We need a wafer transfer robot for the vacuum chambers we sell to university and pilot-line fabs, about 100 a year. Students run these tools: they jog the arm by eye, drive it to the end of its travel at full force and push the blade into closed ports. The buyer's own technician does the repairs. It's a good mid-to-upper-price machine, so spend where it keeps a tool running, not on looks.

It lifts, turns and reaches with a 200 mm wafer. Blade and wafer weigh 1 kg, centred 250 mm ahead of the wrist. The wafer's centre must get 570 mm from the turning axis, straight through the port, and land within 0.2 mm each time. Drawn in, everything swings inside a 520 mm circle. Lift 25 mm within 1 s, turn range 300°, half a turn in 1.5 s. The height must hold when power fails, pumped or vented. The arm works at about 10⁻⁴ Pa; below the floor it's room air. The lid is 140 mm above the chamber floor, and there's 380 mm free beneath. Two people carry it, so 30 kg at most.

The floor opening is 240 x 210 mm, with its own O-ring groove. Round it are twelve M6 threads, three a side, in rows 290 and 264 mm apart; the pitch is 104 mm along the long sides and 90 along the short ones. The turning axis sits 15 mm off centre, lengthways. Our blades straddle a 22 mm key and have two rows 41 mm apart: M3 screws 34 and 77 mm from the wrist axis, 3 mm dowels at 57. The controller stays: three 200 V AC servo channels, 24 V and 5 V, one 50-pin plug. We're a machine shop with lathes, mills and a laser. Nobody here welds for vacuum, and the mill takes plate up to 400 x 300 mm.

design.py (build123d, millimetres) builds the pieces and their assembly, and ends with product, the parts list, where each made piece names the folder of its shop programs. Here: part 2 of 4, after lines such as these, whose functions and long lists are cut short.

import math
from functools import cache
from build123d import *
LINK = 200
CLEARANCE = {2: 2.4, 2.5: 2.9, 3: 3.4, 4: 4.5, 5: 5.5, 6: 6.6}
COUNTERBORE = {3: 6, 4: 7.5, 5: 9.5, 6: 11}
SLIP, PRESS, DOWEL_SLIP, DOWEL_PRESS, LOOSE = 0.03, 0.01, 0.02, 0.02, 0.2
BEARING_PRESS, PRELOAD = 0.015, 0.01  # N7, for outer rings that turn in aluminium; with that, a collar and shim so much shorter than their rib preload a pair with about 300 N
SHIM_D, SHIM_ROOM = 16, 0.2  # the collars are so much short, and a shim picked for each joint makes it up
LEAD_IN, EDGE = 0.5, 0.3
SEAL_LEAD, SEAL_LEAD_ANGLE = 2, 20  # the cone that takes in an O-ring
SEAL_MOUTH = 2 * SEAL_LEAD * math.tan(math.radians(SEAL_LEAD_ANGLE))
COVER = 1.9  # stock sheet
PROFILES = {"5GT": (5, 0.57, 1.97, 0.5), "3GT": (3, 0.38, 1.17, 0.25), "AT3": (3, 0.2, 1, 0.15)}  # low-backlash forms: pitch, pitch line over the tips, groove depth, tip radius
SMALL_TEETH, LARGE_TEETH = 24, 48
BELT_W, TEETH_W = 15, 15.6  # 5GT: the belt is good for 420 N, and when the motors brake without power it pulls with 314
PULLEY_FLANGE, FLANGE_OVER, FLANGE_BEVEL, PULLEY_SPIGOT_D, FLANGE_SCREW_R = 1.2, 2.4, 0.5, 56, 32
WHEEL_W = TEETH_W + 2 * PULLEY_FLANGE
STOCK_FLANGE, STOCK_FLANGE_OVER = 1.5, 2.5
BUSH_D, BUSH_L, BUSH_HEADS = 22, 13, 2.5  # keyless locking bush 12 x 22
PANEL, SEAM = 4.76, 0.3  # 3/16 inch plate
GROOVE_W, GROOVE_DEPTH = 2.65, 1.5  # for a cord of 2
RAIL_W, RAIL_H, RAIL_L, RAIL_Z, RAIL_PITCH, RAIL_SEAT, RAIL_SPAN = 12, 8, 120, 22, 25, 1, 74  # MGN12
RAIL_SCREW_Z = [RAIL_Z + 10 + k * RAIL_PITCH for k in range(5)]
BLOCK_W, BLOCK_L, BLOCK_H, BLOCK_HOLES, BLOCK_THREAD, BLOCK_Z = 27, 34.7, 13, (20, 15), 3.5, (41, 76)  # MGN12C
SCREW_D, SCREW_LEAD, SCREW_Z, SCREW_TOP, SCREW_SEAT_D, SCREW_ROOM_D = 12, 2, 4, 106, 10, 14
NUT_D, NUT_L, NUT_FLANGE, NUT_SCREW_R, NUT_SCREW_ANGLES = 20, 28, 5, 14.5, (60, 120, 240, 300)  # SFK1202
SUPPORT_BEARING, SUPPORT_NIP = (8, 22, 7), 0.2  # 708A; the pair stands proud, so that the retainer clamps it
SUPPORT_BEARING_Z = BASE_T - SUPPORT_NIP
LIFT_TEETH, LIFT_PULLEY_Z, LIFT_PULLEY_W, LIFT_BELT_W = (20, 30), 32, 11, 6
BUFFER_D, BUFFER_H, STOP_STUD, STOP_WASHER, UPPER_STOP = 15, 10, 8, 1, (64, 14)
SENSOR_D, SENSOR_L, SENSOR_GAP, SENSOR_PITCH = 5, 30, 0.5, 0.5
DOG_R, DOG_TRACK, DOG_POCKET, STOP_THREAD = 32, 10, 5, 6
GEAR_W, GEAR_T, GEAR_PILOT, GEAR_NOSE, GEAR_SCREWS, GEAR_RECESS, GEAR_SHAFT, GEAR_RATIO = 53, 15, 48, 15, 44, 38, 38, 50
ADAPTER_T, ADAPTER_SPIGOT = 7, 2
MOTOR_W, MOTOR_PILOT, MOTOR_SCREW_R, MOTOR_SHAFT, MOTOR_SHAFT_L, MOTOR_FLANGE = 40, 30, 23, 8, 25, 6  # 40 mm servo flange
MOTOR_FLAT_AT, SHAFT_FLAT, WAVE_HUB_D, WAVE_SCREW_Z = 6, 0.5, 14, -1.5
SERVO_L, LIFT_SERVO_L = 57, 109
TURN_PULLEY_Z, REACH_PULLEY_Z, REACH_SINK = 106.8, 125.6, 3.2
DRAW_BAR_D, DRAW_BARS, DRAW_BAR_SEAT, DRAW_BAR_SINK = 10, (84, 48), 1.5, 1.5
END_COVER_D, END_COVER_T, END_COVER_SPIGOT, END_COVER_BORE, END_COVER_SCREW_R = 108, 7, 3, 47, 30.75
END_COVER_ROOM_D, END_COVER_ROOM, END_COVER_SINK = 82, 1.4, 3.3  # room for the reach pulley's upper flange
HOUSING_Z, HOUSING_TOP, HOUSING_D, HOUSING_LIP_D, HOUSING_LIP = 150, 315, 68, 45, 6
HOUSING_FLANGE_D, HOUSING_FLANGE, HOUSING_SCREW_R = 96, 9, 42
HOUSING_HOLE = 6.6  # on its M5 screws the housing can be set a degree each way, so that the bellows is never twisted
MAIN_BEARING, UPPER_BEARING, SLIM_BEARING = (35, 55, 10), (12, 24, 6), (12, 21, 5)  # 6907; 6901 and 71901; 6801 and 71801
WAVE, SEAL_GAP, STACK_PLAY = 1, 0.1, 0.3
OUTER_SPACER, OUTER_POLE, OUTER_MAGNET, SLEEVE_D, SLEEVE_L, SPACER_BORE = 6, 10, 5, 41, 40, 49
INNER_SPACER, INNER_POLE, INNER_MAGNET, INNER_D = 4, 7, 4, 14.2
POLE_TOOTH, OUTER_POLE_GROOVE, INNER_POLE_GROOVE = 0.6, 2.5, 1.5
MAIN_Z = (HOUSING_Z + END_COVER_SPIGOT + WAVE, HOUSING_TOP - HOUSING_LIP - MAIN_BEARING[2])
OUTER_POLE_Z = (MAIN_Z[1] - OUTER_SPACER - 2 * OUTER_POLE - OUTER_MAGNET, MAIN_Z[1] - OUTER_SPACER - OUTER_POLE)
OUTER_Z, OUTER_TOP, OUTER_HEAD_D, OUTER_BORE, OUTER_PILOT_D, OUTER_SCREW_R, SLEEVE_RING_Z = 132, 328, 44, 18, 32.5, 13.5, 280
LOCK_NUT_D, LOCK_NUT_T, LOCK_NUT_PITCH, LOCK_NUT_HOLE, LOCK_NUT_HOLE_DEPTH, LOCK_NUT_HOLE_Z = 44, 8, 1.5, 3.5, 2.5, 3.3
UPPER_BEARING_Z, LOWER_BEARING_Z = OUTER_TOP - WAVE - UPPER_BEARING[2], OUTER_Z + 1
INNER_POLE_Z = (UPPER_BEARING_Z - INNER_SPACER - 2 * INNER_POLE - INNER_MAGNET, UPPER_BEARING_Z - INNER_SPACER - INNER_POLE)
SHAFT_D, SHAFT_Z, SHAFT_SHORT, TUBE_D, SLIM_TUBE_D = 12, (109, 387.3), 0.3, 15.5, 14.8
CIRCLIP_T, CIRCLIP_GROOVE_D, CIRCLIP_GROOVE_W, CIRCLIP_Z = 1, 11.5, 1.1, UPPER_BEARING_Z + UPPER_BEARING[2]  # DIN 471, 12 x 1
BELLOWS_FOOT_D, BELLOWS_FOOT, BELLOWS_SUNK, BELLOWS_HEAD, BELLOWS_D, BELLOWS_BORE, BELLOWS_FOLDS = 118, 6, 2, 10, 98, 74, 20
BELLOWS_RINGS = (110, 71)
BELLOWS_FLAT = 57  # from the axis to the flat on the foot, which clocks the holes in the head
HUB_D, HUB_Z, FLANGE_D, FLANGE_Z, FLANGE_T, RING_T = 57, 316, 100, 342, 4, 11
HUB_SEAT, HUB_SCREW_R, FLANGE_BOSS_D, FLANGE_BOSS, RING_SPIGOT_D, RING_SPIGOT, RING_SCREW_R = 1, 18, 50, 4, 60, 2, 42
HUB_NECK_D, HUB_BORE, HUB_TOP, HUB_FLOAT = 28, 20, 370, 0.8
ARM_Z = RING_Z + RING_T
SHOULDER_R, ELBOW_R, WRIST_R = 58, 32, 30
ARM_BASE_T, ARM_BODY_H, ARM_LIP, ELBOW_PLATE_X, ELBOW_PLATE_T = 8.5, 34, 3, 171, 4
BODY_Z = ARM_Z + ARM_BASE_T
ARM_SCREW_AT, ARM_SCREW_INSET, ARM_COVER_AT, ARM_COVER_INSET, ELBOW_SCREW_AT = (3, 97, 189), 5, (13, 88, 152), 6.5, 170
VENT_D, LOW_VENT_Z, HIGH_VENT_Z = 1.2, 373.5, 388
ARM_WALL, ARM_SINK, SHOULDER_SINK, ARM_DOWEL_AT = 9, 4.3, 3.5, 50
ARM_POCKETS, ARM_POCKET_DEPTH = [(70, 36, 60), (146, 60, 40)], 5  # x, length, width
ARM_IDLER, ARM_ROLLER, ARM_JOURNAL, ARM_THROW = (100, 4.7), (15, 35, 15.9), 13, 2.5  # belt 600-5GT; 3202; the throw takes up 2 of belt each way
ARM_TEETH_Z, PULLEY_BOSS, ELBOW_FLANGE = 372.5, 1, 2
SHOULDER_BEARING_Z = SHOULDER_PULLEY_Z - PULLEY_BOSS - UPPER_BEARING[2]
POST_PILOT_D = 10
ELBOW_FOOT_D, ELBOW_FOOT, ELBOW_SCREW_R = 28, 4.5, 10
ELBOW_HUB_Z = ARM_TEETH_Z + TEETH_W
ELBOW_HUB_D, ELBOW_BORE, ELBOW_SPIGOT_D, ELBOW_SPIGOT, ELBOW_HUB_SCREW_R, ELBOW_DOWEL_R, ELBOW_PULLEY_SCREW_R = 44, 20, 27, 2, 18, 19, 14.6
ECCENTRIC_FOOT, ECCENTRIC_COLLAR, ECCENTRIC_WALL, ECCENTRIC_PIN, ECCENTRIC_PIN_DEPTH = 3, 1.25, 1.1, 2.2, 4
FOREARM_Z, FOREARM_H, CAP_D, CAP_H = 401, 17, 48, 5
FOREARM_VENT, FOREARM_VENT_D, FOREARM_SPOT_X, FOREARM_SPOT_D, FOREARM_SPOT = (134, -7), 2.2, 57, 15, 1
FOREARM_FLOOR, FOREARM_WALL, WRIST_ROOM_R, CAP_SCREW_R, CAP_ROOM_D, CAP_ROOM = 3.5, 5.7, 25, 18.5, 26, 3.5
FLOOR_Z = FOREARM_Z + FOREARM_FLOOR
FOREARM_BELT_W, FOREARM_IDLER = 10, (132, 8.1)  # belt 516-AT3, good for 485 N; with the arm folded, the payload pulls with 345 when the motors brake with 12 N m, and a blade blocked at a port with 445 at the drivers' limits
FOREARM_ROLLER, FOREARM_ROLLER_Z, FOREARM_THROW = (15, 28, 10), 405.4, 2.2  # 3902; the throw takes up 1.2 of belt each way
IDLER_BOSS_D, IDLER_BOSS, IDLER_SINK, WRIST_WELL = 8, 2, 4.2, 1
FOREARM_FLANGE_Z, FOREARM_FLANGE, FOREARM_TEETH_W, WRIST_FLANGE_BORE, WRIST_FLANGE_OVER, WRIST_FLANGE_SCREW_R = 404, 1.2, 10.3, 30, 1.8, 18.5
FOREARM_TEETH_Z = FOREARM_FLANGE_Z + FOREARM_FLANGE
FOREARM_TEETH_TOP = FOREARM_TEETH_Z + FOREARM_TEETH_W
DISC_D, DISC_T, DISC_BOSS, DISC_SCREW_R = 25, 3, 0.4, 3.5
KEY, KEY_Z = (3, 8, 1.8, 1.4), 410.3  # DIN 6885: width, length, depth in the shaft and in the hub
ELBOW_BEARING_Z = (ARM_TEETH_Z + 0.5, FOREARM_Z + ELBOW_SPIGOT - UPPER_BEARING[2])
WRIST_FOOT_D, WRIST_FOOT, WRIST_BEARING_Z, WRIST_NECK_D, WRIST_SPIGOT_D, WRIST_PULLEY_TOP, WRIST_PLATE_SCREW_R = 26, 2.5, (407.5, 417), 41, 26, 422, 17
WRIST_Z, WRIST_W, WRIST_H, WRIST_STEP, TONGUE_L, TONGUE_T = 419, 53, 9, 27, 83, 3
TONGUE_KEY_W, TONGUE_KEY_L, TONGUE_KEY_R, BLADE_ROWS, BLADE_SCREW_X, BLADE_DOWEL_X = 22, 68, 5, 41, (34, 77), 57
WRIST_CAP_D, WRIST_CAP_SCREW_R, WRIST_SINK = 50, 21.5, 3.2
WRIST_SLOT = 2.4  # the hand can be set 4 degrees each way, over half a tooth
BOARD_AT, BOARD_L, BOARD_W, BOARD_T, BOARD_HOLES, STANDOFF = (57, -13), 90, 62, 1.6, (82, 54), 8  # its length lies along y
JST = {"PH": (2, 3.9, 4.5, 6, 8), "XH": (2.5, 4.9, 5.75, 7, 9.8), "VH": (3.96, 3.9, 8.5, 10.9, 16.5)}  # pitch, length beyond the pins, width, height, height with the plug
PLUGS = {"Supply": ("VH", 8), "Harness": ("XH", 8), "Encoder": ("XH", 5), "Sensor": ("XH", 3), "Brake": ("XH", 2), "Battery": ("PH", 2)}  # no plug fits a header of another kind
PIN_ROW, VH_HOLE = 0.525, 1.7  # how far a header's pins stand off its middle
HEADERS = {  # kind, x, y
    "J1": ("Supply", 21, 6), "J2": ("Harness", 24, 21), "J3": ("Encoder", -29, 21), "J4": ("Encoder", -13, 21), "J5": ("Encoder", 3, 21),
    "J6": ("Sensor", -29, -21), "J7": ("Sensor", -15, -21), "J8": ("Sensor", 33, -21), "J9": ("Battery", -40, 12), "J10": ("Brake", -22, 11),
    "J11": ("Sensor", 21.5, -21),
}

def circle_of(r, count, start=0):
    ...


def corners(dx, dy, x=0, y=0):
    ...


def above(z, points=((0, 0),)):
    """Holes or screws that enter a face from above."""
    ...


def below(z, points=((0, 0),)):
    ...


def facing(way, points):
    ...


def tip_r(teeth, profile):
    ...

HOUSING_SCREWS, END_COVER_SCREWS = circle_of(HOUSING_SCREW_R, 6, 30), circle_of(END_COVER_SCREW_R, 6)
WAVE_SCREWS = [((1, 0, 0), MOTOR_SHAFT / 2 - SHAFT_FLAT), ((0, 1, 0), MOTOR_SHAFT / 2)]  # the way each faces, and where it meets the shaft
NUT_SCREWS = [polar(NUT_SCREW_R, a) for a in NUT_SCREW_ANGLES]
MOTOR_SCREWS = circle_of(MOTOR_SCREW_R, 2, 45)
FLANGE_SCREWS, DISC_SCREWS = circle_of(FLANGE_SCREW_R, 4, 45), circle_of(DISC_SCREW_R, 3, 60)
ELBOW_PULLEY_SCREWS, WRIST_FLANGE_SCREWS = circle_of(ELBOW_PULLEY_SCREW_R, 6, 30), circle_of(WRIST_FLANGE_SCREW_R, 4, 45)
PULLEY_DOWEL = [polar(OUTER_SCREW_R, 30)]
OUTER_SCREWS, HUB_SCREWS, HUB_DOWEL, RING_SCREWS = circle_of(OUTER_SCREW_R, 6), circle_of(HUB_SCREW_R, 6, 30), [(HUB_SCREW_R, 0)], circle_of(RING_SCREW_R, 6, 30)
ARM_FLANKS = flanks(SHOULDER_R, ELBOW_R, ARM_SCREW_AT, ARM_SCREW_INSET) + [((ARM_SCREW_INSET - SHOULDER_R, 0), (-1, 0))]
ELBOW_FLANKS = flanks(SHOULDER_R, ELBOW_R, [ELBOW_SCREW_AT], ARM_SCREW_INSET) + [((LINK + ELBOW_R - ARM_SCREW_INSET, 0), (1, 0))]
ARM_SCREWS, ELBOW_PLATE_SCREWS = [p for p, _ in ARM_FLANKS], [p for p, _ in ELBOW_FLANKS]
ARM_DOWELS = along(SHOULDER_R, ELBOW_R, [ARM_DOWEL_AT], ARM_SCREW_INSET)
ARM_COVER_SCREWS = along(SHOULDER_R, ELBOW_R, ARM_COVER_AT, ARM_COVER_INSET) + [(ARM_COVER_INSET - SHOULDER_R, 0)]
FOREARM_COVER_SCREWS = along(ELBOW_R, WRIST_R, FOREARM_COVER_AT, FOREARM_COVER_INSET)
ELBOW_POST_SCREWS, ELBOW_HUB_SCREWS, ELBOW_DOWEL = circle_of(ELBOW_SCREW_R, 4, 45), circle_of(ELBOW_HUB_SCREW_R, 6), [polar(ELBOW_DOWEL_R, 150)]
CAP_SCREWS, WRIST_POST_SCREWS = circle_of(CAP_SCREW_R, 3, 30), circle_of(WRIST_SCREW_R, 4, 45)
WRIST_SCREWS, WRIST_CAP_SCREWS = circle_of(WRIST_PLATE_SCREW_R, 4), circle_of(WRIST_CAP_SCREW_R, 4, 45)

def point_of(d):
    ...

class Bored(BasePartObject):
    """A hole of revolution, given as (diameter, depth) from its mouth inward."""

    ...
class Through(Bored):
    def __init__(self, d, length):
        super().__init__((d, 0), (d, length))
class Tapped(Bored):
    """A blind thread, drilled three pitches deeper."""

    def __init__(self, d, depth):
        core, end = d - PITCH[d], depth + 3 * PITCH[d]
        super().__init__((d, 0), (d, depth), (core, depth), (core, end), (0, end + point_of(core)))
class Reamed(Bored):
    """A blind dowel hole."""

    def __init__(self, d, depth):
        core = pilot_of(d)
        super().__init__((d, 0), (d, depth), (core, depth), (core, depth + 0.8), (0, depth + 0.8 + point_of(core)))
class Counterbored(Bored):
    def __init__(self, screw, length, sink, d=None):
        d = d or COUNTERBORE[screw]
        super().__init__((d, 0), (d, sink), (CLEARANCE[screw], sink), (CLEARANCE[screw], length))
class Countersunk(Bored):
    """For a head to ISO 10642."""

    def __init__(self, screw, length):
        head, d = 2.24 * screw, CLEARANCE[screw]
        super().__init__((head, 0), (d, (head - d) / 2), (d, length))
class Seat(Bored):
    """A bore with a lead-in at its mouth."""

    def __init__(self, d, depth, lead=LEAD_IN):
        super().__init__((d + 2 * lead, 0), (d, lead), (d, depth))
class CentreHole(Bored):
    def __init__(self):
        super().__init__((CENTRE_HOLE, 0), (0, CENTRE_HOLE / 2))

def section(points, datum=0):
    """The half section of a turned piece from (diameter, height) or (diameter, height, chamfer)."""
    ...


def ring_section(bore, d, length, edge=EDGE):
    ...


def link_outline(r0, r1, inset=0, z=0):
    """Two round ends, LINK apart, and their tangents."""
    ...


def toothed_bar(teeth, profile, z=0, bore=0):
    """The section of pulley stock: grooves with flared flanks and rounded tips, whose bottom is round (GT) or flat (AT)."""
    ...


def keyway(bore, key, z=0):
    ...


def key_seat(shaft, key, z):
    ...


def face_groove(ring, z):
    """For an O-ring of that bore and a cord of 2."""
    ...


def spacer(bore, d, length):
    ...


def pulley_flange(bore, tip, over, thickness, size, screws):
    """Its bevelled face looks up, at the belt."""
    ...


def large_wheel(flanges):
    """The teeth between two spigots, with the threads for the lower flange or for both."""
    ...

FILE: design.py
# The magnetic fluid that is dosed onto the pole rings' teeth as they go onto their shaft, and closes their gaps, is not drawn
def make_seal_housing():
    flange, lip, d = HOUSING_TOP - HOUSING_FLANGE, HOUSING_TOP - HOUSING_LIP, HOUSING_D - 0.1
    with BuildPart() as housing:
        revolve(section([
            (MAIN_BEARING[1] + SEAL_MOUTH, HOUSING_Z), (d, HOUSING_Z, LEAD_IN), (d, flange), (HOUSING_FLANGE_D, flange, LEAD_IN), (HOUSING_FLANGE_D, HOUSING_TOP, LEAD_IN),
            (HOUSING_LIP_D, HOUSING_TOP, LEAD_IN), (HOUSING_LIP_D, lip), (MAIN_BEARING[1], lip), (MAIN_BEARING[1], HOUSING_Z + SEAL_LEAD)], HOUSING_Z), Axis.Z)
        with Locations(above(HOUSING_TOP - HOUSING_Z, HOUSING_SCREWS)):
            Through(HOUSING_HOLE, HOUSING_FLANGE)
        with Locations(below(0, END_COVER_SCREWS)):
            Tapped(3, 8.5)
    return housing.part


def make_end_cover():
    spigot, top = MAIN_BEARING[1] - SLIP, END_COVER_T + END_COVER_SPIGOT
    with BuildPart() as cover:
        revolve(section([
            (END_COVER_BORE, END_COVER_ROOM, EDGE), (END_COVER_ROOM_D, END_COVER_ROOM), (END_COVER_ROOM_D, 0, EDGE), (END_COVER_D, 0, LEAD_IN), (END_COVER_D, END_COVER_T, LEAD_IN),
            (spigot, END_COVER_T), (spigot, top, EDGE), (END_COVER_BORE, top, EDGE)]), Axis.Z)
        with Locations(below(END_COVER_ROOM, END_COVER_SCREWS)):
            Counterbored(3, END_COVER_T - END_COVER_ROOM, END_COVER_SINK)
        with Locations(below(0, corners(*DRAW_BARS))):
            Through(5, END_COVER_T)
            Through(DRAW_BAR_D, DRAW_BAR_SEAT)
    return cover.part


def make_outer_shaft():
    journal, head, seat = MAIN_BEARING[0] - PRESS, MAIN_Z[1] + MAIN_BEARING[2], LOWER_BEARING_Z + SLIM_BEARING[2] + 1.5
    pilot, thread, groove = OUTER_PILOT_D - SLIP, MAIN_Z[0] - LOCK_NUT_T - 1, journal - 2 * GROOVE_DEPTH - 0.1
    with BuildPart() as shaft:
        revolve(section([
            (SLIM_BEARING[1], OUTER_Z, LEAD_IN), (pilot, OUTER_Z, EDGE), (pilot, thread - 1.25), (journal, thread),  # M35 x 1.5
            (journal, MAIN_Z[0] - 1.5), (pilot, MAIN_Z[0] - 1.5), (pilot, MAIN_Z[0] + 1.15), (journal, MAIN_Z[0] + 1.15),
            (journal, SLEEVE_RING_Z - GROOVE_W / 2), (groove, SLEEVE_RING_Z - GROOVE_W / 2), (groove, SLEEVE_RING_Z + GROOVE_W / 2), (journal, SLEEVE_RING_Z + GROOVE_W / 2),
            (journal, head), (SLEEVE_D, head), (OUTER_HEAD_D - SLIP, head + 1.5), (OUTER_HEAD_D - SLIP, OUTER_TOP, LEAD_IN), (UPPER_BEARING[1] + SEAL_MOUTH, OUTER_TOP),
            (UPPER_BEARING[1], OUTER_TOP - SEAL_LEAD), (UPPER_BEARING[1], INNER_POLE_Z[0]), (OUTER_BORE, INNER_POLE_Z[0]), (OUTER_BORE, seat), (SLIM_BEARING[1], seat)], OUTER_Z), Axis.Z)
        with Locations(below(0, OUTER_SCREWS)):
            Tapped(3, 8)
        with Locations(below(0, PULLEY_DOWEL)):
            Reamed(3 - DOWEL_PRESS, 5)
        with Locations(above(OUTER_TOP - OUTER_Z, HUB_SCREWS)):
            Tapped(4, 9.5)
        with Locations(above(OUTER_TOP - OUTER_Z, HUB_DOWEL)):
            Reamed(3 - DOWEL_PRESS, 5)
    return shaft.part


def make_shaft_lock_nut():
    """M35 x 1.5, slim enough to turn inside the end cover."""
    with BuildPart() as nut:
        revolve(section([(MAIN_BEARING[0], 0, LEAD_IN), (LOCK_NUT_D, 0, LEAD_IN), (LOCK_NUT_D, LOCK_NUT_T, 1.5), (MAIN_BEARING[0], LOCK_NUT_T, LEAD_IN)]), Axis.Z)
        with PolarLocations(0, 4), Locations(facing((1, 0, 0), [(LOCK_NUT_D / 2, 0, LOCK_NUT_HOLE_Z)])):  # for a pin spanner
            Bored((LOCK_NUT_HOLE, 0), (LOCK_NUT_HOLE, LOCK_NUT_HOLE_DEPTH), (0, LOCK_NUT_HOLE_DEPTH + point_of(LOCK_NUT_HOLE)))
    return nut.part


def make_inner_shaft():
    """It hangs by its circlip on the bearing over its seal."""
    (low, top), journal = SHAFT_Z, SHAFT_D - PRESS
    collar, groove = LOWER_BEARING_Z + SLIM_BEARING[2], CIRCLIP_Z + CIRCLIP_GROOVE_W
    with BuildPart() as shaft:
        revolve(section([
            (0, low), (journal, low, LEAD_IN), (journal, collar), (INNER_D, collar, EDGE), (INNER_D, UPPER_BEARING_Z, EDGE),
            (journal, UPPER_BEARING_Z), (journal, CIRCLIP_Z), (CIRCLIP_GROOVE_D, CIRCLIP_Z), (CIRCLIP_GROOVE_D, groove), (journal, groove),
            (journal, top, LEAD_IN), (0, top)], low), Axis.Z)
        with Locations(above(top - low) + below(0)):
            CentreHole()
    return shaft.part


def pole_ring(shaft, d, length, cord, width, pitch):
    """Four teeth of 0.6 toward the shaft, each of which holds about 0.03 MPa, and an O-ring's groove outside."""
    bore, d, land = shaft + 2 * SEAL_GAP, d - SLIP, {2: GROOVE_W, 1.5: 2}[cord] / 2
    with BuildPart() as pole:
        revolve(section([(bore, 0), (d, 0, EDGE), (d, length, EDGE), (bore, length)]), Axis.Z)
        with BuildSketch(Plane.XZ):
            with Locations((d / 2, length / 2)):
                Rectangle(1.5 * cord, 2 * land)
            with Locations([(bore / 2, length / 2 + k * pitch) for k in (-1, 0, 1)]):
                Rectangle(2, width)
        revolve(axis=Axis.Z, mode=Mode.SUBTRACT)
    return pole.part


def make_outer_pole_ring():
    return pole_ring(SLEEVE_D, MAIN_BEARING[1], OUTER_POLE, 2, OUTER_POLE_GROOVE, OUTER_POLE_GROOVE + POLE_TOOTH)


def make_inner_pole_ring():
    return pole_ring(INNER_D, UPPER_BEARING[1], INNER_POLE, 1.5, INNER_POLE_GROOVE, INNER_POLE_GROOVE + POLE_TOOTH)


def make_seal_sleeve():
    """Either end slides over the shaft's O-ring."""
    bore = MAIN_BEARING[0] + DOWEL_SLIP
    with BuildPart() as sleeve:
        revolve(section([
            (bore + SEAL_MOUTH, 0), (SLEEVE_D, 0, EDGE), (SLEEVE_D, SLEEVE_L, EDGE), (bore + SEAL_MOUTH, SLEEVE_L), (bore, SLEEVE_L - SEAL_LEAD), (bore, SEAL_LEAD)]), Axis.Z)
    return sleeve.part


def make_shaft_spacer():
    return spacer(MAIN_BEARING[0] + 0.1, SLEEVE_D - 0.5, MAIN_Z[1] - SLEEVE_L - MAIN_Z[0] - MAIN_BEARING[2])


def make_pole_spacer():
    return spacer(SPACER_BORE, MAIN_BEARING[1] - 0.1, OUTER_SPACER)


def make_housing_spacer():
    """A little short, so that the wave washer preloads the bearings through their balls."""
    return spacer(SPACER_BORE, MAIN_BEARING[1] - 0.1, OUTER_POLE_Z[0] - MAIN_Z[0] - MAIN_BEARING[2] - STACK_PLAY)


def make_inner_spacer():
    return spacer(20.5, UPPER_BEARING[1] - 0.1, INNER_SPACER)


def make_lower_collar():
    return spacer(SHAFT_D + 0.1, SLIM_TUBE_D, LOWER_BEARING_Z - TURN_PULLEY_Z - WHEEL_W)


def make_upper_collar():
    return spacer(SHAFT_D + 0.1, TUBE_D, SHOULDER_BEARING_Z - CIRCLIP_Z - CIRCLIP_T)


# Shoulder
def make_shoulder_hub():
    """Its neck carries a bearing right under the shoulder pulley, so that the arm belt can't bend the inner shaft in its seal; that bearing's outer ring floats."""
    height, web, d = FLANGE_Z + HUB_SEAT - HUB_Z, OUTER_TOP - HUB_Z, HUB_D - SLIP
    top, seat = HUB_TOP - HUB_Z, SHOULDER_BEARING_Z - HUB_FLOAT - HUB_Z
    with BuildPart() as hub:
        revolve(section([
            (OUTER_HEAD_D, 0, LEAD_IN), (d, 0, LEAD_IN), (d, height, EDGE), (HUB_NECK_D, height), (HUB_NECK_D, top, EDGE), (UPPER_BEARING[1], top, LEAD_IN), (UPPER_BEARING[1], seat),
            (HUB_BORE, seat, EDGE), (HUB_BORE, web, EDGE), (OUTER_HEAD_D, web)]), Axis.Z)
        with Locations(above(height, HUB_SCREWS)):
            Through(CLEARANCE[4], height - web)
        with Locations(above(height, HUB_DOWEL)):
            Through(3 + DOWEL_SLIP, height - web)
    return hub.part


def make_shoulder_flange():
    top, boss, bore = FLANGE_T + FLANGE_BOSS, FLANGE_BOSS_D - SLIP, HUB_NECK_D + 1
    with BuildPart() as flange:
        revolve(section([
            (HUB_D, 0, EDGE), (FLANGE_D, 0, LEAD_IN), (FLANGE_D, FLANGE_T, LEAD_IN), (boss, FLANGE_T), (boss, top, LEAD_IN),
            (bore, top, EDGE), (bore, HUB_SEAT, EDGE), (HUB_D, HUB_SEAT)]), Axis.Z)
        with Locations(above(top, HUB_SCREWS)):
            Through(CLEARANCE[4], top)
        with Locations(above(top, HUB_DOWEL)):
            Through(3 + DOWEL_SLIP, top)
        with Locations(above(FLANGE_T, RING_SCREWS)):
            Through(4, FLANGE_T)
    return flange.part


def make_shoulder_ring():
    top, spigot = RING_T + RING_SPIGOT, RING_SPIGOT_D - SLIP
    with BuildPart() as ring:
        revolve(section([(FLANGE_BOSS_D, 0, LEAD_IN), (FLANGE_D, 0, LEAD_IN), (FLANGE_D, RING_T, EDGE), (spigot, RING_T), (spigot, top, LEAD_IN), (FLANGE_BOSS_D, top, EDGE)]), Axis.Z)
        with Locations(above(RING_T, RING_SCREWS)):
            Through(CLEARANCE[4], RING_T)
    return ring.part


def make_shoulder_pulley():
    with BuildPart() as pulley:
        add(large_wheel(1))
        Cylinder(TUBE_D / 2, PULLEY_BOSS, align=(Align.CENTER, Align.CENTER, Align.MAX))  # it stands on the bearing's inner ring
        with Locations(above(WHEEL_W)):
            Through(SHAFT_D + LOOSE, WHEEL_W + PULLEY_BOSS)
            Seat(BUSH_D, BUSH_L + BUSH_HEADS)
        with Locations(above(WHEEL_W, circle_of(21, 6, 30))):
            Through(9.5, WHEEL_W)
    return pulley.part


# Upper arm
def make_arm_base():
    elbow = Pos(LINK, 0)
    with BuildPart() as base:
        extrude(link_outline(SHOULDER_R, ELBOW_R), ARM_BASE_T)
        with BuildSketch(Plane.XY.offset(ARM_BASE_T)):
            for x, length, width in ARM_POCKETS:
                with Locations((x, 0)):
                    RectangleRounded(length, width, 9)
        extrude(amount=-ARM_POCKET_DEPTH, mode=Mode.SUBTRACT)
        with Locations(below(0)):
            Seat(RING_SPIGOT_D, ARM_BASE_T)
        with Locations(elbow * above(ARM_BASE_T)[0]):
            Seat(POST_PILOT_D, ARM_BASE_T)
        with Locations(above(ARM_BASE_T, RING_SCREWS)):
            Counterbored(4, ARM_BASE_T, SHOULDER_SINK)
        with Locations(below(0, ARM_SCREWS)):
            Counterbored(4, ARM_BASE_T, ARM_SINK)
        with Locations([elbow * p for p in below(0, ELBOW_POST_SCREWS)]):
            Counterbored(3, ARM_BASE_T, 3)
        with Locations(above(ARM_BASE_T, ARM_DOWELS)):
            Reamed(3 + DOWEL_SLIP, 4.5)
        with Locations(above(ARM_BASE_T, [(ARM_IDLER[0] + ARM_THROW, ARM_IDLER[1])])):
            Through(4, ARM_BASE_T)
    return base.part


def make_arm_body():
    step = ARM_BODY_H - ELBOW_PLATE_T
    with BuildPart() as body:
        extrude(link_outline(SHOULDER_R, ELBOW_R), ARM_BODY_H)
        extrude(link_outline(SHOULDER_R, ELBOW_R, ARM_WALL), ARM_BODY_H, mode=Mode.SUBTRACT)
        extrude(link_outline(SHOULDER_R, ELBOW_R, ARM_LIP, ARM_BODY_H), -COVER, mode=Mode.SUBTRACT)
        with BuildSketch(Plane.XY.offset(step)):
            with Locations((ELBOW_PLATE_X, 0)):
                Rectangle(LINK, LINK, align=(Align.MIN, Align.CENTER))
        extrude(amount=ELBOW_PLATE_T, mode=Mode.SUBTRACT)
        with Locations(below(0, ARM_SCREWS)):
            Tapped(4, 7)
        with Locations(below(0, ARM_DOWELS)):
            Reamed(3 - DOWEL_PRESS, 4)
        with Locations(above(step, ELBOW_PLATE_SCREWS)):
            Tapped(3, 6.8)
        with Locations(above(ARM_BODY_H - COVER, ARM_COVER_SCREWS)):
            Tapped(2, 5)
        for row, z in ((ARM_FLANKS, LOW_VENT_Z), (ELBOW_FLANKS, HIGH_VENT_Z)):  # vents of the blind threads
            for (x, y), (a, b) in row:
                with Locations(facing((a, b, 0), [(x + a * ARM_SCREW_INSET, y + b * ARM_SCREW_INSET, z - BODY_Z)])):
                    Through(VENT_D, ARM_SCREW_INSET)
    return body.part


def make_arm_cover():
    with BuildPart() as cover:
        extrude(link_outline(SHOULDER_R, ELBOW_R, ARM_LIP + SEAM), COVER)
        split(bisect_by=Plane.YZ.offset(ELBOW_PLATE_X - SEAM), keep=Keep.BOTTOM)
        with Locations(above(COVER, ARM_COVER_SCREWS)):
            Countersunk(2, COVER)
    return cover.part


def make_elbow_plate():
    with BuildPart() as plate:
        extrude(Pos(-LINK, 0) * link_outline(SHOULDER_R, ELBOW_R), ELBOW_PLATE_T)
        split(bisect_by=Plane.YZ.offset(ELBOW_PLATE_X + 0.2 - LINK), keep=Keep.TOP)
        with Locations(above(ELBOW_PLATE_T)):
            Through(ELBOW_HUB_D + 1, ELBOW_PLATE_T)
        with Locations(above(ELBOW_PLATE_T, [(x - LINK, y) for x, y in ELBOW_PLATE_SCREWS])):
            Countersunk(3, ELBOW_PLATE_T)
    return plate.part


def make_elbow_post():
    foot, journal, top = BODY_Z + ELBOW_FOOT, SHAFT_D - PRESS, FOREARM_TEETH_TOP - SHAFT_SHORT
    with BuildPart() as post:
        revolve(section([
            (0, ARM_Z), (POST_PILOT_D - SLIP, ARM_Z, LEAD_IN), (POST_PILOT_D - SLIP, BODY_Z), (ELBOW_FOOT_D, BODY_Z, EDGE), (ELBOW_FOOT_D, foot, EDGE), (TUBE_D, foot),
            (TUBE_D, ELBOW_BEARING_Z[0]), (journal, ELBOW_BEARING_Z[0]), (journal, top, EDGE), (0, top)], ARM_Z), Axis.Z)
        extrude(key_seat(SHAFT_D, KEY, KEY_Z - ARM_Z), KEY[0], mode=Mode.SUBTRACT)
        with Locations(below(ARM_BASE_T, ELBOW_POST_SCREWS)):
            Through(3, ELBOW_FOOT)
        with Locations(above(top - ARM_Z)):
            CentreHole()
        with Locations(above(top - ARM_Z, DISC_SCREWS)):
            Tapped(2.5, 5.5)
    return post.part


def make_elbow_flange():
    return pulley_flange(ELBOW_BORE, tip_r(SMALL_TEETH, "5GT"), FLANGE_OVER, ELBOW_FLANGE, 2.5, ELBOW_PULLEY_SCREWS)


def make_elbow_pulley():
    """It holds the lower bearing; six screws, each under a tooth, clamp it between its flange and the hub."""
    spigot, top = UPPER_BEARING[1] - SLIP, TEETH_W + ELBOW_SPIGOT
    with BuildPart() as pulley:
        extrude(toothed_bar(SMALL_TEETH, "5GT", bore=ELBOW_BORE), TEETH_W)
        revolve(section([(ELBOW_BORE, TEETH_W), (spigot, TEETH_W), (spigot, top, EDGE), (ELBOW_BORE, top, EDGE)]), Axis.Z)
        with Locations(below(0)):
            Seat(UPPER_BEARING[1] - BEARING_PRESS, ELBOW_BEARING_Z[0] + UPPER_BEARING[2] - ARM_TEETH_Z, EDGE)
        with Locations(below(0, ELBOW_PULLEY_SCREWS)):
            Through(CLEARANCE[2.5], TEETH_W)
    return pulley.part


def make_elbow_hub():
    """Its underside is the elbow pulley's upper flange."""
    seat, top, spigot = UPPER_BEARING[1] - BEARING_PRESS, FOREARM_Z + ELBOW_SPIGOT, ELBOW_SPIGOT_D - SLIP
    recess = ELBOW_HUB_Z + ELBOW_SPIGOT + SHAFT_SHORT
    with BuildPart() as hub:
        revolve(section([
            (UPPER_BEARING[1], ELBOW_HUB_Z, EDGE), (2 * tip_r(SMALL_TEETH, "5GT"), ELBOW_HUB_Z), (ELBOW_HUB_D, ELBOW_HUB_Z + FLANGE_BEVEL), (ELBOW_HUB_D, FOREARM_Z, EDGE), (spigot, FOREARM_Z),
            (spigot, top, EDGE), (seat, top, EDGE), (seat, ELBOW_BEARING_Z[1]), (ELBOW_BORE, ELBOW_BEARING_Z[1]), (ELBOW_BORE, recess), (UPPER_BEARING[1], recess)], ELBOW_HUB_Z), Axis.Z)
        with Locations(below(0, ELBOW_PULLEY_SCREWS)):
            Tapped(2.5, 6)
        with Locations(above(FOREARM_Z - ELBOW_HUB_Z, ELBOW_HUB_SCREWS)):
            Tapped(3, 7.5)
        with Locations(above(FOREARM_Z - ELBOW_HUB_Z, ELBOW_DOWEL)):
            Reamed(3 - DOWEL_PRESS, 5)
    return hub.part

def make_elbow_collar():
    return spacer(SHAFT_D + 0.1, TUBE_D, ELBOW_BEARING_Z[1] - ELBOW_BEARING_Z[0] - UPPER_BEARING[2] - SHIM_ROOM)


def eccentric(bore, length, foot, screw, throw):
    """Turned about its screw with a pin key from above, it moves the idler into the belt; the screw then clamps it."""
    top = foot + length
    journal, base, collar = bore + PRESS, bore + 2 * ECCENTRIC_FOOT, bore + 2 * ECCENTRIC_COLLAR  # m5
    plinth = [(base, 0, EDGE), (base, foot - 1, EDGE), (collar, foot - 1)] if foot > 1 else [(collar, 0, EDGE)]
    with BuildPart() as post:
        revolve(section([(0, 0), *plinth, (collar, foot), (journal, foot), (journal, top, EDGE), (0, top)]), Axis.Z)
        with Locations(above(top, [(throw, 0)])):
            Through(CLEARANCE[screw], top)
        with Locations(above(top, [(ECCENTRIC_WALL + (ECCENTRIC_PIN - bore) / 2, 0)])):
            Through(ECCENTRIC_PIN, ECCENTRIC_PIN_DEPTH)
    return post.part


def make_arm_eccentric():
    return eccentric(ARM_ROLLER[0], ARM_JOURNAL, ARM_TEETH_Z - BODY_Z, 4, ARM_THROW)


def make_forearm_eccentric():
    """It turns on a boss of the floor, and takes in its screw's head."""
    foot, screw = FOREARM_ROLLER_Z - FLOOR_Z, [(FOREARM_THROW, 0)]
    with BuildPart() as post:
        add(eccentric(FOREARM_ROLLER[0], FOREARM_ROLLER[2], foot, 3, FOREARM_THROW))
        with Locations(above(foot + FOREARM_ROLLER[2], screw)):
            Through(COUNTERBORE[4], IDLER_SINK)
        with Locations(below(0, screw)):
            Through(IDLER_BOSS_D + LOOSE, IDLER_BOSS + SHAFT_SHORT)
    return post.part


# Forearm and wrist
def make_forearm():
    height, wrist, idler = FOREARM_H - COVER, Pos(LINK, 0), [(FOREARM_IDLER[0] + FOREARM_THROW, FOREARM_IDLER[1])]
    with BuildPart() as arm:
        extrude(link_outline(ELBOW_R, WRIST_R), height)
        extrude(link_outline(ELBOW_R, WRIST_R, FOREARM_WALL, FOREARM_FLOOR), height, mode=Mode.SUBTRACT)
        with Locations(wrist * above(height)[0]):
            Through(2 * WRIST_ROOM_R, height - FOREARM_FLOOR)
        with BuildSketch(Plane.XY.offset(FOREARM_FLOOR)):  # room for the wrist pulley's flange
            with Locations(wrist):
                Circle(WRIST_ROOM_R)
                Circle(WRIST_FOOT_D / 2, mode=Mode.SUBTRACT)
        extrude(amount=-WRIST_WELL, mode=Mode.SUBTRACT)
        with Locations(below(0)):
            Seat(ELBOW_SPIGOT_D, FOREARM_FLOOR, EDGE)
        with Locations(wrist * above(FOREARM_FLOOR)[0]):
            Seat(POST_PILOT_D, FOREARM_FLOOR, EDGE)
        with Locations([wrist * p for p in below(0, WRIST_POST_SCREWS)]):
            Countersunk(2.5, FOREARM_FLOOR)
        with Locations(above(FOREARM_FLOOR, idler)):
            Cylinder(IDLER_BOSS_D / 2, IDLER_BOSS, align=(Align.CENTER, Align.CENTER, Align.MIN))
        with Locations(above(FOREARM_FLOOR + IDLER_BOSS, idler)):
            Through(3, FOREARM_FLOOR + IDLER_BOSS)
        with Locations(above(FOREARM_FLOOR, ELBOW_HUB_SCREWS)):
            Countersunk(3, FOREARM_FLOOR)
        for d, points in ((3 + DOWEL_SLIP, ELBOW_DOWEL), (FOREARM_VENT_D, [FOREARM_VENT])):
            with Locations(above(FOREARM_FLOOR, points)):
                Through(d, FOREARM_FLOOR)
        with Locations(below(0, [(FOREARM_SPOT_X, 0)])):
            Through(FOREARM_SPOT_D, FOREARM_SPOT)
        with Locations(above(height, FOREARM_COVER_SCREWS)):
            Tapped(2, 5)
    return arm.part


def make_forearm_cover():
    with BuildPart() as cover:
        extrude(link_outline(ELBOW_R, WRIST_R), COVER)
        with Locations(above(COVER)):
            Through(CAP_ROOM_D, COVER)
        with Locations(above(COVER, [(LINK, 0)])):
            Through(WRIST_NECK_D + 1, COVER)
        with Locations(above(COVER, FOREARM_COVER_SCREWS) + below(0, CAP_SCREWS)):
            Countersunk(2, COVER)
    return cover.part


def make_elbow_cap():
    with BuildPart() as cap:
        revolve(section([(CAP_ROOM_D, 0), (CAP_D, 0), (CAP_D, CAP_H, LEAD_IN), (0, CAP_H), (0, CAP_ROOM), (CAP_ROOM_D, CAP_ROOM)]), Axis.Z)
        with Locations(below(0, CAP_SCREWS)):
            Tapped(2, 2.8)
    return cap.part


def make_fixed_flange():
    """It stands on the upper elbow bearing's inner ring, under the fixed pulley."""
    datum, bore = FOREARM_Z + ELBOW_SPIGOT, SHAFT_D + 0.1
    with BuildPart() as flange:
        revolve(section([
            (bore, datum, EDGE), (TUBE_D, datum), (TUBE_D, FOREARM_FLANGE_Z), (DISC_D, FOREARM_FLANGE_Z), (DISC_D, FOREARM_TEETH_Z - EDGE), (2 * tip_r(SMALL_TEETH, "AT3"), FOREARM_TEETH_Z),
            (bore, FOREARM_TEETH_Z, EDGE)], datum), Axis.Z)
    return flange.part


def make_fixed_pulley():
    with BuildPart() as pulley:
        extrude(toothed_bar(SMALL_TEETH, "AT3"), FOREARM_TEETH_W)
        with Locations(below(0)):
            Seat(SHAFT_D, FOREARM_TEETH_W, EDGE)
        extrude(keyway(SHAFT_D, KEY), FOREARM_TEETH_W, mode=Mode.SUBTRACT)
    return pulley.part


def make_clamp_disc():
    """On three screws, which no turn of the joint can undo, it preloads the bearings of elbow or wrist; at the elbow it is the fixed pulley's upper flange too."""
    with BuildPart() as disc:
        revolve(section([
            (0, 0), (SLIM_TUBE_D, 0), (SLIM_TUBE_D, DISC_BOSS), (2 * tip_r(SMALL_TEETH, "AT3"), DISC_BOSS), (DISC_D, DISC_BOSS + EDGE), (DISC_D, DISC_T, EDGE), (0, DISC_T)]), Axis.Z)
        with Locations(above(DISC_T, DISC_SCREWS)):
            Countersunk(2.5, DISC_T)
    return disc.part


def make_wrist_post():
    foot, journal, top = FLOOR_Z + WRIST_FOOT, SHAFT_D - PRESS, WRIST_PULLEY_TOP - SHAFT_SHORT
    with BuildPart() as post:
        revolve(section([
            (0, FOREARM_Z), (POST_PILOT_D - SLIP, FOREARM_Z, EDGE), (POST_PILOT_D - SLIP, FLOOR_Z), (WRIST_FOOT_D, FLOOR_Z, EDGE), (WRIST_FOOT_D, foot, EDGE), (SLIM_TUBE_D, foot),
            (SLIM_TUBE_D, WRIST_BEARING_Z[0]), (journal, WRIST_BEARING_Z[0]), (journal, top, LEAD_IN), (0, top)], FOREARM_Z), Axis.Z)
        with Locations(below(FOREARM_FLOOR, WRIST_POST_SCREWS)):
            Through(2.5, WRIST_FOOT)
        with Locations(above(top - FOREARM_Z, DISC_SCREWS)):
            Tapped(2.5, 5.5)
    return post.part


def make_wrist_pulley():
    seat, spigot, pilot, room = SLIM_BEARING[1] - BEARING_PRESS, WRIST_SPIGOT_D - SLIP, WRIST_FLANGE_BORE - SLIP, WRIST_FOOT_D + 1
    low, rib = FOREARM_FLANGE_Z, WRIST_BEARING_Z[0] + SLIM_BEARING[2]
    with BuildPart() as pulley:
        extrude(toothed_bar(LARGE_TEETH, "AT3", FOREARM_FLANGE, WRIST_FLANGE_BORE), FOREARM_TEETH_W)
        revolve(section([
            (room, low, EDGE), (pilot, low, EDGE), (pilot, FOREARM_TEETH_Z), (WRIST_NECK_D, FOREARM_TEETH_Z), (WRIST_NECK_D, WRIST_Z, EDGE), (spigot, WRIST_Z),
            (spigot, WRIST_PULLEY_TOP, LEAD_IN), (seat, WRIST_PULLEY_TOP, LEAD_IN), (seat, WRIST_BEARING_Z[1]), (18.5, WRIST_BEARING_Z[1]), (18.5, rib), (seat, rib),
            (seat, WRIST_BEARING_Z[0], LEAD_IN), (room, WRIST_BEARING_Z[0])], low), Axis.Z)
        with Locations(above(WRIST_Z - low, WRIST_SCREWS)):
            Tapped(3, 7)
        with Locations(below(FOREARM_FLANGE, WRIST_FLANGE_SCREWS)):
            Tapped(2, 5.5)
            Seat(2, 1, EDGE)
    return pulley.part


def make_wrist_flange():
    return pulley_flange(WRIST_FLANGE_BORE, tip_r(LARGE_TEETH, "AT3"), WRIST_FLANGE_OVER, FOREARM_FLANGE, 2, WRIST_FLANGE_SCREWS)


def make_wrist_collar():
    return spacer(SHAFT_D + 0.1, SLIM_TUBE_D, WRIST_BEARING_Z[1] - WRIST_BEARING_Z[0] - SLIM_BEARING[2] - SHIM_ROOM)


def make_wrist_plate():
    seat = WRIST_H - COVER
    with BuildPart() as plate:
        with BuildSketch() as tongue:
            Circle(WRIST_W / 2)
            Rectangle(TONGUE_L, WRIST_W, align=(Align.MIN, Align.CENTER))
            fillet(tongue.vertices().group_by(Axis.X)[-1], LEAD_IN)
        extrude(amount=TONGUE_T)
        with BuildSketch(Plane.XY.offset(TONGUE_T)) as raised:  # its key locates the blade
            Circle(WRIST_W / 2)
            Rectangle(WRIST_STEP, WRIST_W, align=(Align.MIN, Align.CENTER))
            Rectangle(TONGUE_KEY_L, TONGUE_KEY_W, align=(Align.MIN, Align.CENTER))
            fillet(raised.vertices().filter_by(lambda v: abs(abs(v.Y) - TONGUE_KEY_W / 2) < 0.01), TONGUE_KEY_R)
        extrude(amount=WRIST_H - TONGUE_T)
        with Locations(above(WRIST_H)):
            Through(WRIST_CAP_D, COVER)
        with Locations(below(0)):
            Seat(WRIST_SPIGOT_D, WRIST_H, EDGE)
        for width, depth in ((CLEARANCE[3], seat), (COUNTERBORE[3], WRIST_SINK)):  # the hand is set on the line of reach, then clamped
            with BuildSketch(Plane.XY.offset(seat)):
                with PolarLocations(WRIST_PLATE_SCREW_R, len(WRIST_SCREWS)):
                    SlotCenterToCenter(WRIST_SLOT, width, rotation=90)
            extrude(amount=-depth, mode=Mode.SUBTRACT)
        with Locations(above(seat, WRIST_CAP_SCREWS)):
            Through(2, seat)
        with Locations(above(TONGUE_T, [(x, k * BLADE_ROWS / 2) for x in BLADE_SCREW_X for k in (-1, 1)])):
            Through(3, TONGUE_T)
        with Locations(above(TONGUE_T, [(BLADE_DOWEL_X, k * BLADE_ROWS / 2) for k in (-1, 1)])):
            Through(3 + DOWEL_SLIP, TONGUE_T)
    return plate.part


def make_wrist_cap():
    with BuildPart() as cap:
        with BuildSketch():
            Circle(WRIST_CAP_D / 2 - 0.2)
        extrude(amount=COVER)
        with Locations(above(COVER, WRIST_CAP_SCREWS)):
            Countersunk(2, COVER)
    return cap.part


def make_junction_board():
    with BuildPart() as board:
        with BuildSketch():
            RectangleRounded(BOARD_L, BOARD_W, 2)
            with Locations(corners(*BOARD_HOLES)):
                Circle(3.2 / 2, mode=Mode.SUBTRACT)
            kind, x, y = HEADERS["J1"]
            with Locations((x, y + PIN_ROW)), GridLocations(JST["VH"][0], 0, PLUGS[kind][1], 1):
                Circle(VH_HOLE / 2, mode=Mode.SUBTRACT)
        extrude(amount=BOARD_T)
    return board.part


# Standard parts
@cache
def screw(kind, d, length, vented=False):
    """ISO4762 cap, ISO7380 button, ISO7045 pan, ISO10642 countersunk or ISO4026 set screw; in vacuum, a bore vents the blind hole under it."""
    if kind == "ISO4762":
        head, key = {3: (5.5, 2.5), 4: (7, 3), 5: (8.5, 4)}[d]
        outline, top = [(head, 0), (head, d, d / 10), (0, d)], d
    elif kind == "ISO7380":
        head, top, key = {3: (5.7, 1.65, 2), 4: (7.6, 2.2, 2.5), 5: (9.5, 2.75, 3)}[d]
        outline = [(head, 0), (head, 0.2 * top), (0.8 * head, 0.7 * top), (0.5 * head, top), (0, top)]
    elif kind == "ISO7045":
        head, top, key = 5.6, 2.4, 0
        outline = [(head, 0), (head, 1.1), (4.9, 1.9), (3.2, top), (0, top)]
    elif kind == "ISO10642":
        outline, top, key = [(2.24 * d, 0), (0, 0)], 0, {2: 1.3, 2.5: 1.5, 3: 2, 5: 3}[d]
    else:
        outline, top, key = [(0, 0)], 0, d / 2
    with BuildPart() as part:
        revolve(section([(0, -length), (d, -length, 0.12 * d), (d, -0.62 * d * (kind == "ISO10642")), *outline]), Axis.Z)
        with BuildSketch(Plane.XY.offset(top)):
            if key:
                RegularPolygon(key / 2, 6, major_radius=False)
            else:
                Rectangle(3, 0.7)
                Rectangle(0.7, 3)
        extrude(amount=-0.4 * d, mode=Mode.SUBTRACT)
        if vented:
            with Locations(above(top)):
                Through(d / 4, top + length)
    return part.part


@cache
def hexagon(flats, height, bore=0, d=0, length=0):
    """A nut, or with a shank a bolt or standoff."""
    with BuildPart() as part:
        with BuildSketch():
            RegularPolygon(flats / 2, 6, major_radius=False)
        extrude(amount=height)
        revolve(section([(0, 0), (1.2 * flats, 0, 0.1 * flats), (1.2 * flats, height, 0.1 * flats), (0, height)]), Axis.Z, mode=Mode.INTERSECT)
        if length:
            revolve(section([(0, -length), (d, -length, 0.1 * d), (d, 0), (0, 0)]), Axis.Z)
        if bore:
            with Locations(above(height)):
                Through(bore, height - 2 * bool(length))
    return part.part


@cache
def washer(bore, d, thickness):
    with BuildPart() as part:
        revolve(section([(bore, 0), (d, 0), (d, thickness), (bore, thickness)]), Axis.Z)
    return part.part


@cache
def dowel(d, length, vented=False):
    """In vacuum, a flat along it vents its blind hole."""
    with BuildPart() as part:
        revolve(section([(0, 0), (d, 0, EDGE), (d, length, EDGE), (0, length)]), Axis.Z)
        if vented:
            with Locations((d / 2, 0)):
                Box(0.2, d, 2 * length, mode=Mode.SUBTRACT)
    return part.part


def circlip():
    """DIN 471: a ring that tapers toward its two lugs."""
    r = CIRCLIP_GROOVE_D / 2
    with BuildPart() as clip:
        with BuildSketch():
            with Locations((-0.4, 0)):
                Circle(r + 1.4)
            with Locations([(r + 1.5, k * 2) for k in (-1, 1)]):
                Circle(1.55)
                Circle(0.85, mode=Mode.SUBTRACT)
            Circle(r, mode=Mode.SUBTRACT)
            Rectangle(2 * r, 1.2, align=(Align.MIN, Align.CENTER), mode=Mode.SUBTRACT)
        extrude(amount=CIRCLIP_T)
    return clip.part


@cache
def o_ring(bore, cord):
    with BuildPart() as part:
        Torus((bore + cord) / 2, cord / 2)
    return part.part


@cache
def inner_ring(bore, d, width):
    land = bore + 0.32 * (d - bore)
    with BuildPart() as part:
        revolve(section([(bore, 0, EDGE), (land, 0), (land, width), (bore, width, EDGE)]), Axis.Z)
    return part.part


@cache
def outer_ring(bore, d, width):
    """With its balls and shields."""
    shield, land = bore + 0.32 * (d - bore) + 0.1, d - 0.32 * (d - bore)
    with BuildPart() as part:
        revolve(section([(shield, 0.5), (land, 0.5), (land, 0), (d, 0, EDGE), (d, width, EDGE), (land, width), (land, width - 0.5), (shield, width - 0.5)]), Axis.Z)
    return part.part


@cache
def parallel_key(shaft, key):
    with BuildPart() as part:
        extrude(key_seat(shaft, key, 0), key[0])
    return part.part


@cache
def locking_bush():
    """Its four screws draw two cones together, which grip shaft and hub without play."""
    with BuildPart() as bush:
        revolve(ring_section(SHAFT_D, BUSH_D, BUSH_L), Axis.Z)
        with Locations(above(BUSH_L, circle_of((SHAFT_D + BUSH_D) / 4, 4))):
            Cylinder(4.5 / 2, BUSH_HEADS, align=(Align.CENTER, Align.CENTER, Align.MIN))
        with BuildSketch(Plane.XY.offset(BUSH_L + BUSH_HEADS)):
            with PolarLocations((SHAFT_D + BUSH_D) / 4, 4):
                RegularPolygon(1, 6, major_radius=False)
        extrude(amount=-1.2, mode=Mode.SUBTRACT)
    return bush.part


def flatted(d, z):
    with BuildSketch(Plane.XY.offset(z)) as shape:
        Circle(d / 2)
        with Locations((d / 2 - SHAFT_FLAT, 0)):
            Rectangle(1, d, align=(Align.MIN, Align.CENTER), mode=Mode.SUBTRACT)
    return shape.sketch


def servo_plugs(length):
    """How far behind the flange the plugs sit: power, encoder and, on the long motor, brake."""
    return [22, length - 8] + [65] * (length == LIFT_SERVO_L)


@cache
def servo_case(length):
    with BuildPart() as case:
        with BuildSketch() as flange:
            Rectangle(MOTOR_W, MOTOR_W)
            Circle(MOTOR_SCREW_R + 3.8, mode=Mode.INTERSECT)
        extrude(amount=-MOTOR_FLANGE)
        with BuildSketch(Plane.XY.offset(-MOTOR_FLANGE)):
            Rectangle(MOTOR_W, MOTOR_W)
            Rectangle(2 * MOTOR_SCREW_R - 8, 2 * MOTOR_SCREW_R - 8, rotation=45, mode=Mode.INTERSECT)
            Circle(MOTOR_SCREW_R - 4)
        extrude(amount=MOTOR_FLANGE - length)
        Cylinder(MOTOR_PILOT / 2 - 0.01, 2.5, align=(Align.CENTER, Align.CENTER, Align.MIN))
        with Locations([(MOTOR_W / 2 + 3, 0, -z) for z in servo_plugs(length)]):
            Box(14, 13, 11)
        with Locations(above(0, MOTOR_SCREWS)):
            Through(CLEARANCE[4], MOTOR_FLANGE)
        with Locations(above(2.5)):
            Bored((MOTOR_SHAFT + 0.1, 0), (MOTOR_SHAFT + 0.1, 10), (19, 10), (19, length - 16), (MOTOR_SHAFT + 0.1, length - 16), (MOTOR_SHAFT + 0.1, length - 4))
    return case.part


@cache
def servo_rotor(length):
    with BuildPart() as rotor:
        revolve(section([
            (0, 6.6 - length), (MOTOR_SHAFT, 6.6 - length), (MOTOR_SHAFT, 19 - length), (18, 19 - length), (18, -8), (MOTOR_SHAFT, -8),
            (MOTOR_SHAFT, MOTOR_FLAT_AT), (0, MOTOR_FLAT_AT)]), Axis.Z)
        extrude(flatted(MOTOR_SHAFT, MOTOR_FLAT_AT), MOTOR_SHAFT_L - MOTOR_FLAT_AT)
    return rotor.part


@cache
def gear_case():
    with BuildPart() as case:
        with BuildSketch():
            RectangleRounded(GEAR_W, GEAR_W, 3)
        extrude(amount=-GEAR_T)
        revolve(section([(0, 0), (GEAR_PILOT - SLIP, 0), (GEAR_PILOT - SLIP, GEAR_NOSE, LEAD_IN), (0, GEAR_NOSE)]), Axis.Z)
        with Locations(below(-GEAR_T)):
            Bored((GEAR_RECESS, 0), (GEAR_RECESS, 3), (36.1, 3), (36.1, GEAR_T + 8.1), (24.1, GEAR_T + 8.1), (24.1, GEAR_T + GEAR_NOSE))
        with Locations(above(0, corners(GEAR_SCREWS, GEAR_SCREWS))):
            Through(CLEARANCE[4], GEAR_T)
    return case.part


@cache
def flexspline():
    """With the output shaft."""
    with BuildPart() as cup:
        revolve(section([
            (34, 3 - GEAR_T), (36, 3 - GEAR_T), (36, 8), (24, 8), (24, GEAR_NOSE + 1), (SHAFT_D, GEAR_NOSE + 1), (SHAFT_D, GEAR_SHAFT, LEAD_IN), (0, GEAR_SHAFT), (0, 5), (34, 5)]), Axis.Z)
    return cup.part


@cache
def wave_generator():
    """Its hub stands on the end of the motor shaft's flat, which sets its height, and two set screws hold it there."""
    foot = MOTOR_FLAT_AT - ADAPTER_T - GEAR_T
    with BuildPart() as cam:
        revolve(section([(0, foot), (WAVE_HUB_D, foot), (WAVE_HUB_D, 3 - GEAR_T), (33.9, 3 - GEAR_T), (33.9, 10 - GEAR_T), (WAVE_HUB_D, 10 - GEAR_T), (WAVE_HUB_D, 2), (0, 2)]), Axis.Z)
        extrude(flatted(MOTOR_SHAFT, foot), 2 * GEAR_T, mode=Mode.SUBTRACT)
        for way, _ in WAVE_SCREWS:
            with Locations(facing(way, [Vector(way) * WAVE_HUB_D / 2 + Vector(0, 0, WAVE_SCREW_Z)])):
                Through(3, (WAVE_HUB_D - MOTOR_SHAFT) / 2 + 1)
    return cam.part


@cache
def stock_pulley(teeth, profile, width, bore, flanges=2, set_screw=0):
    """With a flange below or at both ends, and perhaps a set screw under the teeth."""
    tip = tip_r(teeth, profile)
    with BuildPart() as pulley:
        extrude(toothed_bar(teeth, profile), width)
        with Locations([(0, 0, STOCK_FLANGE / 2), (0, 0, width - STOCK_FLANGE / 2)][:flanges]):
            Cylinder(tip + STOCK_FLANGE_OVER, STOCK_FLANGE)
        with Locations(above(width)):
            Through(bore, width)
        if set_screw:
            with Locations(facing((1, 0, 0), [(tip, 0, width / 2)])):
                Through(set_screw, tip)
    return pulley.part


def belt(wheels, profile, width):
    """Round wheels (x, y, radius), counterclockwise; a negative radius presses on its back."""
    # Only the band round its cord is drawn, without the teeth
    cord = PROFILES[profile][1]

    def side(offset):
        rims = [(Vector(x, y), r + cord + offset if r > 0 else r - cord + offset) for x, y, r in wheels]
        spans = []
        for (a, ra), (b, rb) in zip(rims, rims[1:] + rims[:1]):
            way = (b - a).normalized().rotate(Axis.Z, -math.degrees(math.asin((rb - ra) / (b - a).length)))
            out = Vector(way.Y, -way.X)
            spans.append((a + out * ra, b + out * rb, way))
        with BuildSketch() as inside:
            with BuildLine():
                for (start, end, way), (following, _, _) in zip(spans, spans[1:] + spans[:1]):
                    Line(start, end)
                    TangentArc(end, following, tangent=way)
            make_face()
        return inside.sketch

    with BuildPart() as loop:
        extrude(side(cord), width, dir=(0, 0, 1))
        extrude(side(-cord), width, dir=(0, 0, 1), mode=Mode.SUBTRACT)
    return loop.part


@cache
def rail():
    with BuildPart() as bar:
        Box(RAIL_H, RAIL_W, RAIL_L, align=(Align.MIN, Align.CENTER, Align.MIN))
        with Locations([(RAIL_H - 2.5, k * RAIL_W / 2, RAIL_L / 2) for k in (-1, 1)]):
            Box(2, 2, RAIL_L, mode=Mode.SUBTRACT)
        with Locations(facing((1, 0, 0), [(RAIL_H, 0, z - RAIL_Z) for z in RAIL_SCREW_Z])):
            Counterbored(3, RAIL_H, 4.5)
    return bar.part


@cache
def rail_block():
    with BuildPart() as block:
        with BuildSketch():
            with Locations((3, 0)):
                Rectangle(BLOCK_H - 3, BLOCK_W, align=(Align.MIN, Align.CENTER))
            Rectangle(RAIL_H + 0.05, RAIL_W + 0.1, align=(Align.MIN, Align.CENTER), mode=Mode.SUBTRACT)
            with Locations([(RAIL_H - 2.5, k * RAIL_W / 2) for k in (-1, 1)]):
                Rectangle(1.9, 1.9)
        extrude(amount=BLOCK_L / 2, both=True)
        with Locations(facing((1, 0, 0), [(BLOCK_H, y, z) for y, z in corners(*BLOCK_HOLES)])):
            Through(3, BLOCK_THREAD)
    return block.part


def ball_screw():
    collar, thread = SUPPORT_BEARING_Z + 2 * SUPPORT_BEARING[2], LIFT_PULLEY_Z + LIFT_PULLEY_W
    with BuildPart() as shaft:
        revolve(section([
            (0, SCREW_Z), (8, SCREW_Z, LEAD_IN), (8, collar), (SCREW_SEAT_D, collar), (SCREW_SEAT_D, LIFT_PULLEY_Z), (0, LIFT_PULLEY_Z)], SCREW_Z), Axis.Z)
        extrude(flatted(SCREW_SEAT_D, LIFT_PULLEY_Z - SCREW_Z), LIFT_PULLEY_W)
        revolve(section([(0, thread), (SCREW_D, thread), (SCREW_D, SCREW_TOP, LEAD_IN), (0, SCREW_TOP)], SCREW_Z), Axis.Z)
    return shaft.part


def ball_nut():
    with BuildPart() as nut:
        with BuildSketch():
            Circle(18.5)
            Rectangle(24, 37, mode=Mode.INTERSECT)
        extrude(amount=NUT_FLANGE)
        Cylinder((NUT_D - SLIP) / 2, NUT_L, align=(Align.CENTER, Align.CENTER, Align.MIN))
        with Locations(below(0)):
            Through(SCREW_D + 0.1, NUT_L)
        with Locations(below(0, NUT_SCREWS)):
            Through(CLEARANCE[4], NUT_FLANGE)
    return nut.part


def collar_nut():
    with BuildPart() as nut:
        add(hexagon(13, 3.5))
        Cylinder(6, 8, align=(Align.CENTER, Align.CENTER, Align.MIN))
        with Locations(below(0)):
            Through(8, 8)
    return nut.part


@cache
def buffer():
    """Urethane on a steel disc with a stud."""
    with BuildPart() as stop:
        revolve(section([(0, -STOP_STUD), (5, -STOP_STUD, LEAD_IN), (5, 0), (BUFFER_D, 0), (BUFFER_D, BUFFER_H, LEAD_IN), (0, BUFFER_H)]), Axis.Z)
    return stop.part


@cache
def stop_pin():
    with BuildPart() as pin:
        revolve(section([(0, -7), (STOP_THREAD, -7, LEAD_IN), (STOP_THREAD, 0), (8, 0), (8, DOG_POCKET, LEAD_IN), (0, DOG_POCKET)]), Axis.Z)
    return pin.part


@cache
def sensor():
    """Its sensing face at z = 0."""
    with BuildPart() as barrel:
        Cylinder(SENSOR_D / 2, SENSOR_L, align=(Align.CENTER, Align.CENTER, Align.MIN))
    return barrel.part


def bellows_foot():
    with BuildPart() as flange:
        revolve(ring_section(BELLOWS_BORE - 2, BELLOWS_FOOT_D - 0.1, BELLOWS_FOOT), Axis.Z)
        with BuildSketch():
            with Locations((0, 0.05 - BELLOWS_FLAT)):
                Rectangle(BELLOWS_FOOT_D, BELLOWS_FOOT, align=(Align.CENTER, Align.MAX))
        extrude(amount=BELLOWS_SUNK + LOOSE, mode=Mode.SUBTRACT)
        extrude(face_groove(BELLOWS_RINGS[0], BELLOWS_FOOT), -GROOVE_DEPTH, mode=Mode.SUBTRACT)
    return flange.part


def bellows_head():
    with BuildPart() as flange:
        revolve(ring_section(HOUSING_D, HOUSING_FLANGE_D, BELLOWS_HEAD), Axis.Z)
        extrude(face_groove(BELLOWS_RINGS[1], BELLOWS_HEAD), -GROOVE_DEPTH, mode=Mode.SUBTRACT)
        with Locations(above(BELLOWS_HEAD, HOUSING_SCREWS)):
            Through(5, BELLOWS_HEAD)
    return flange.part
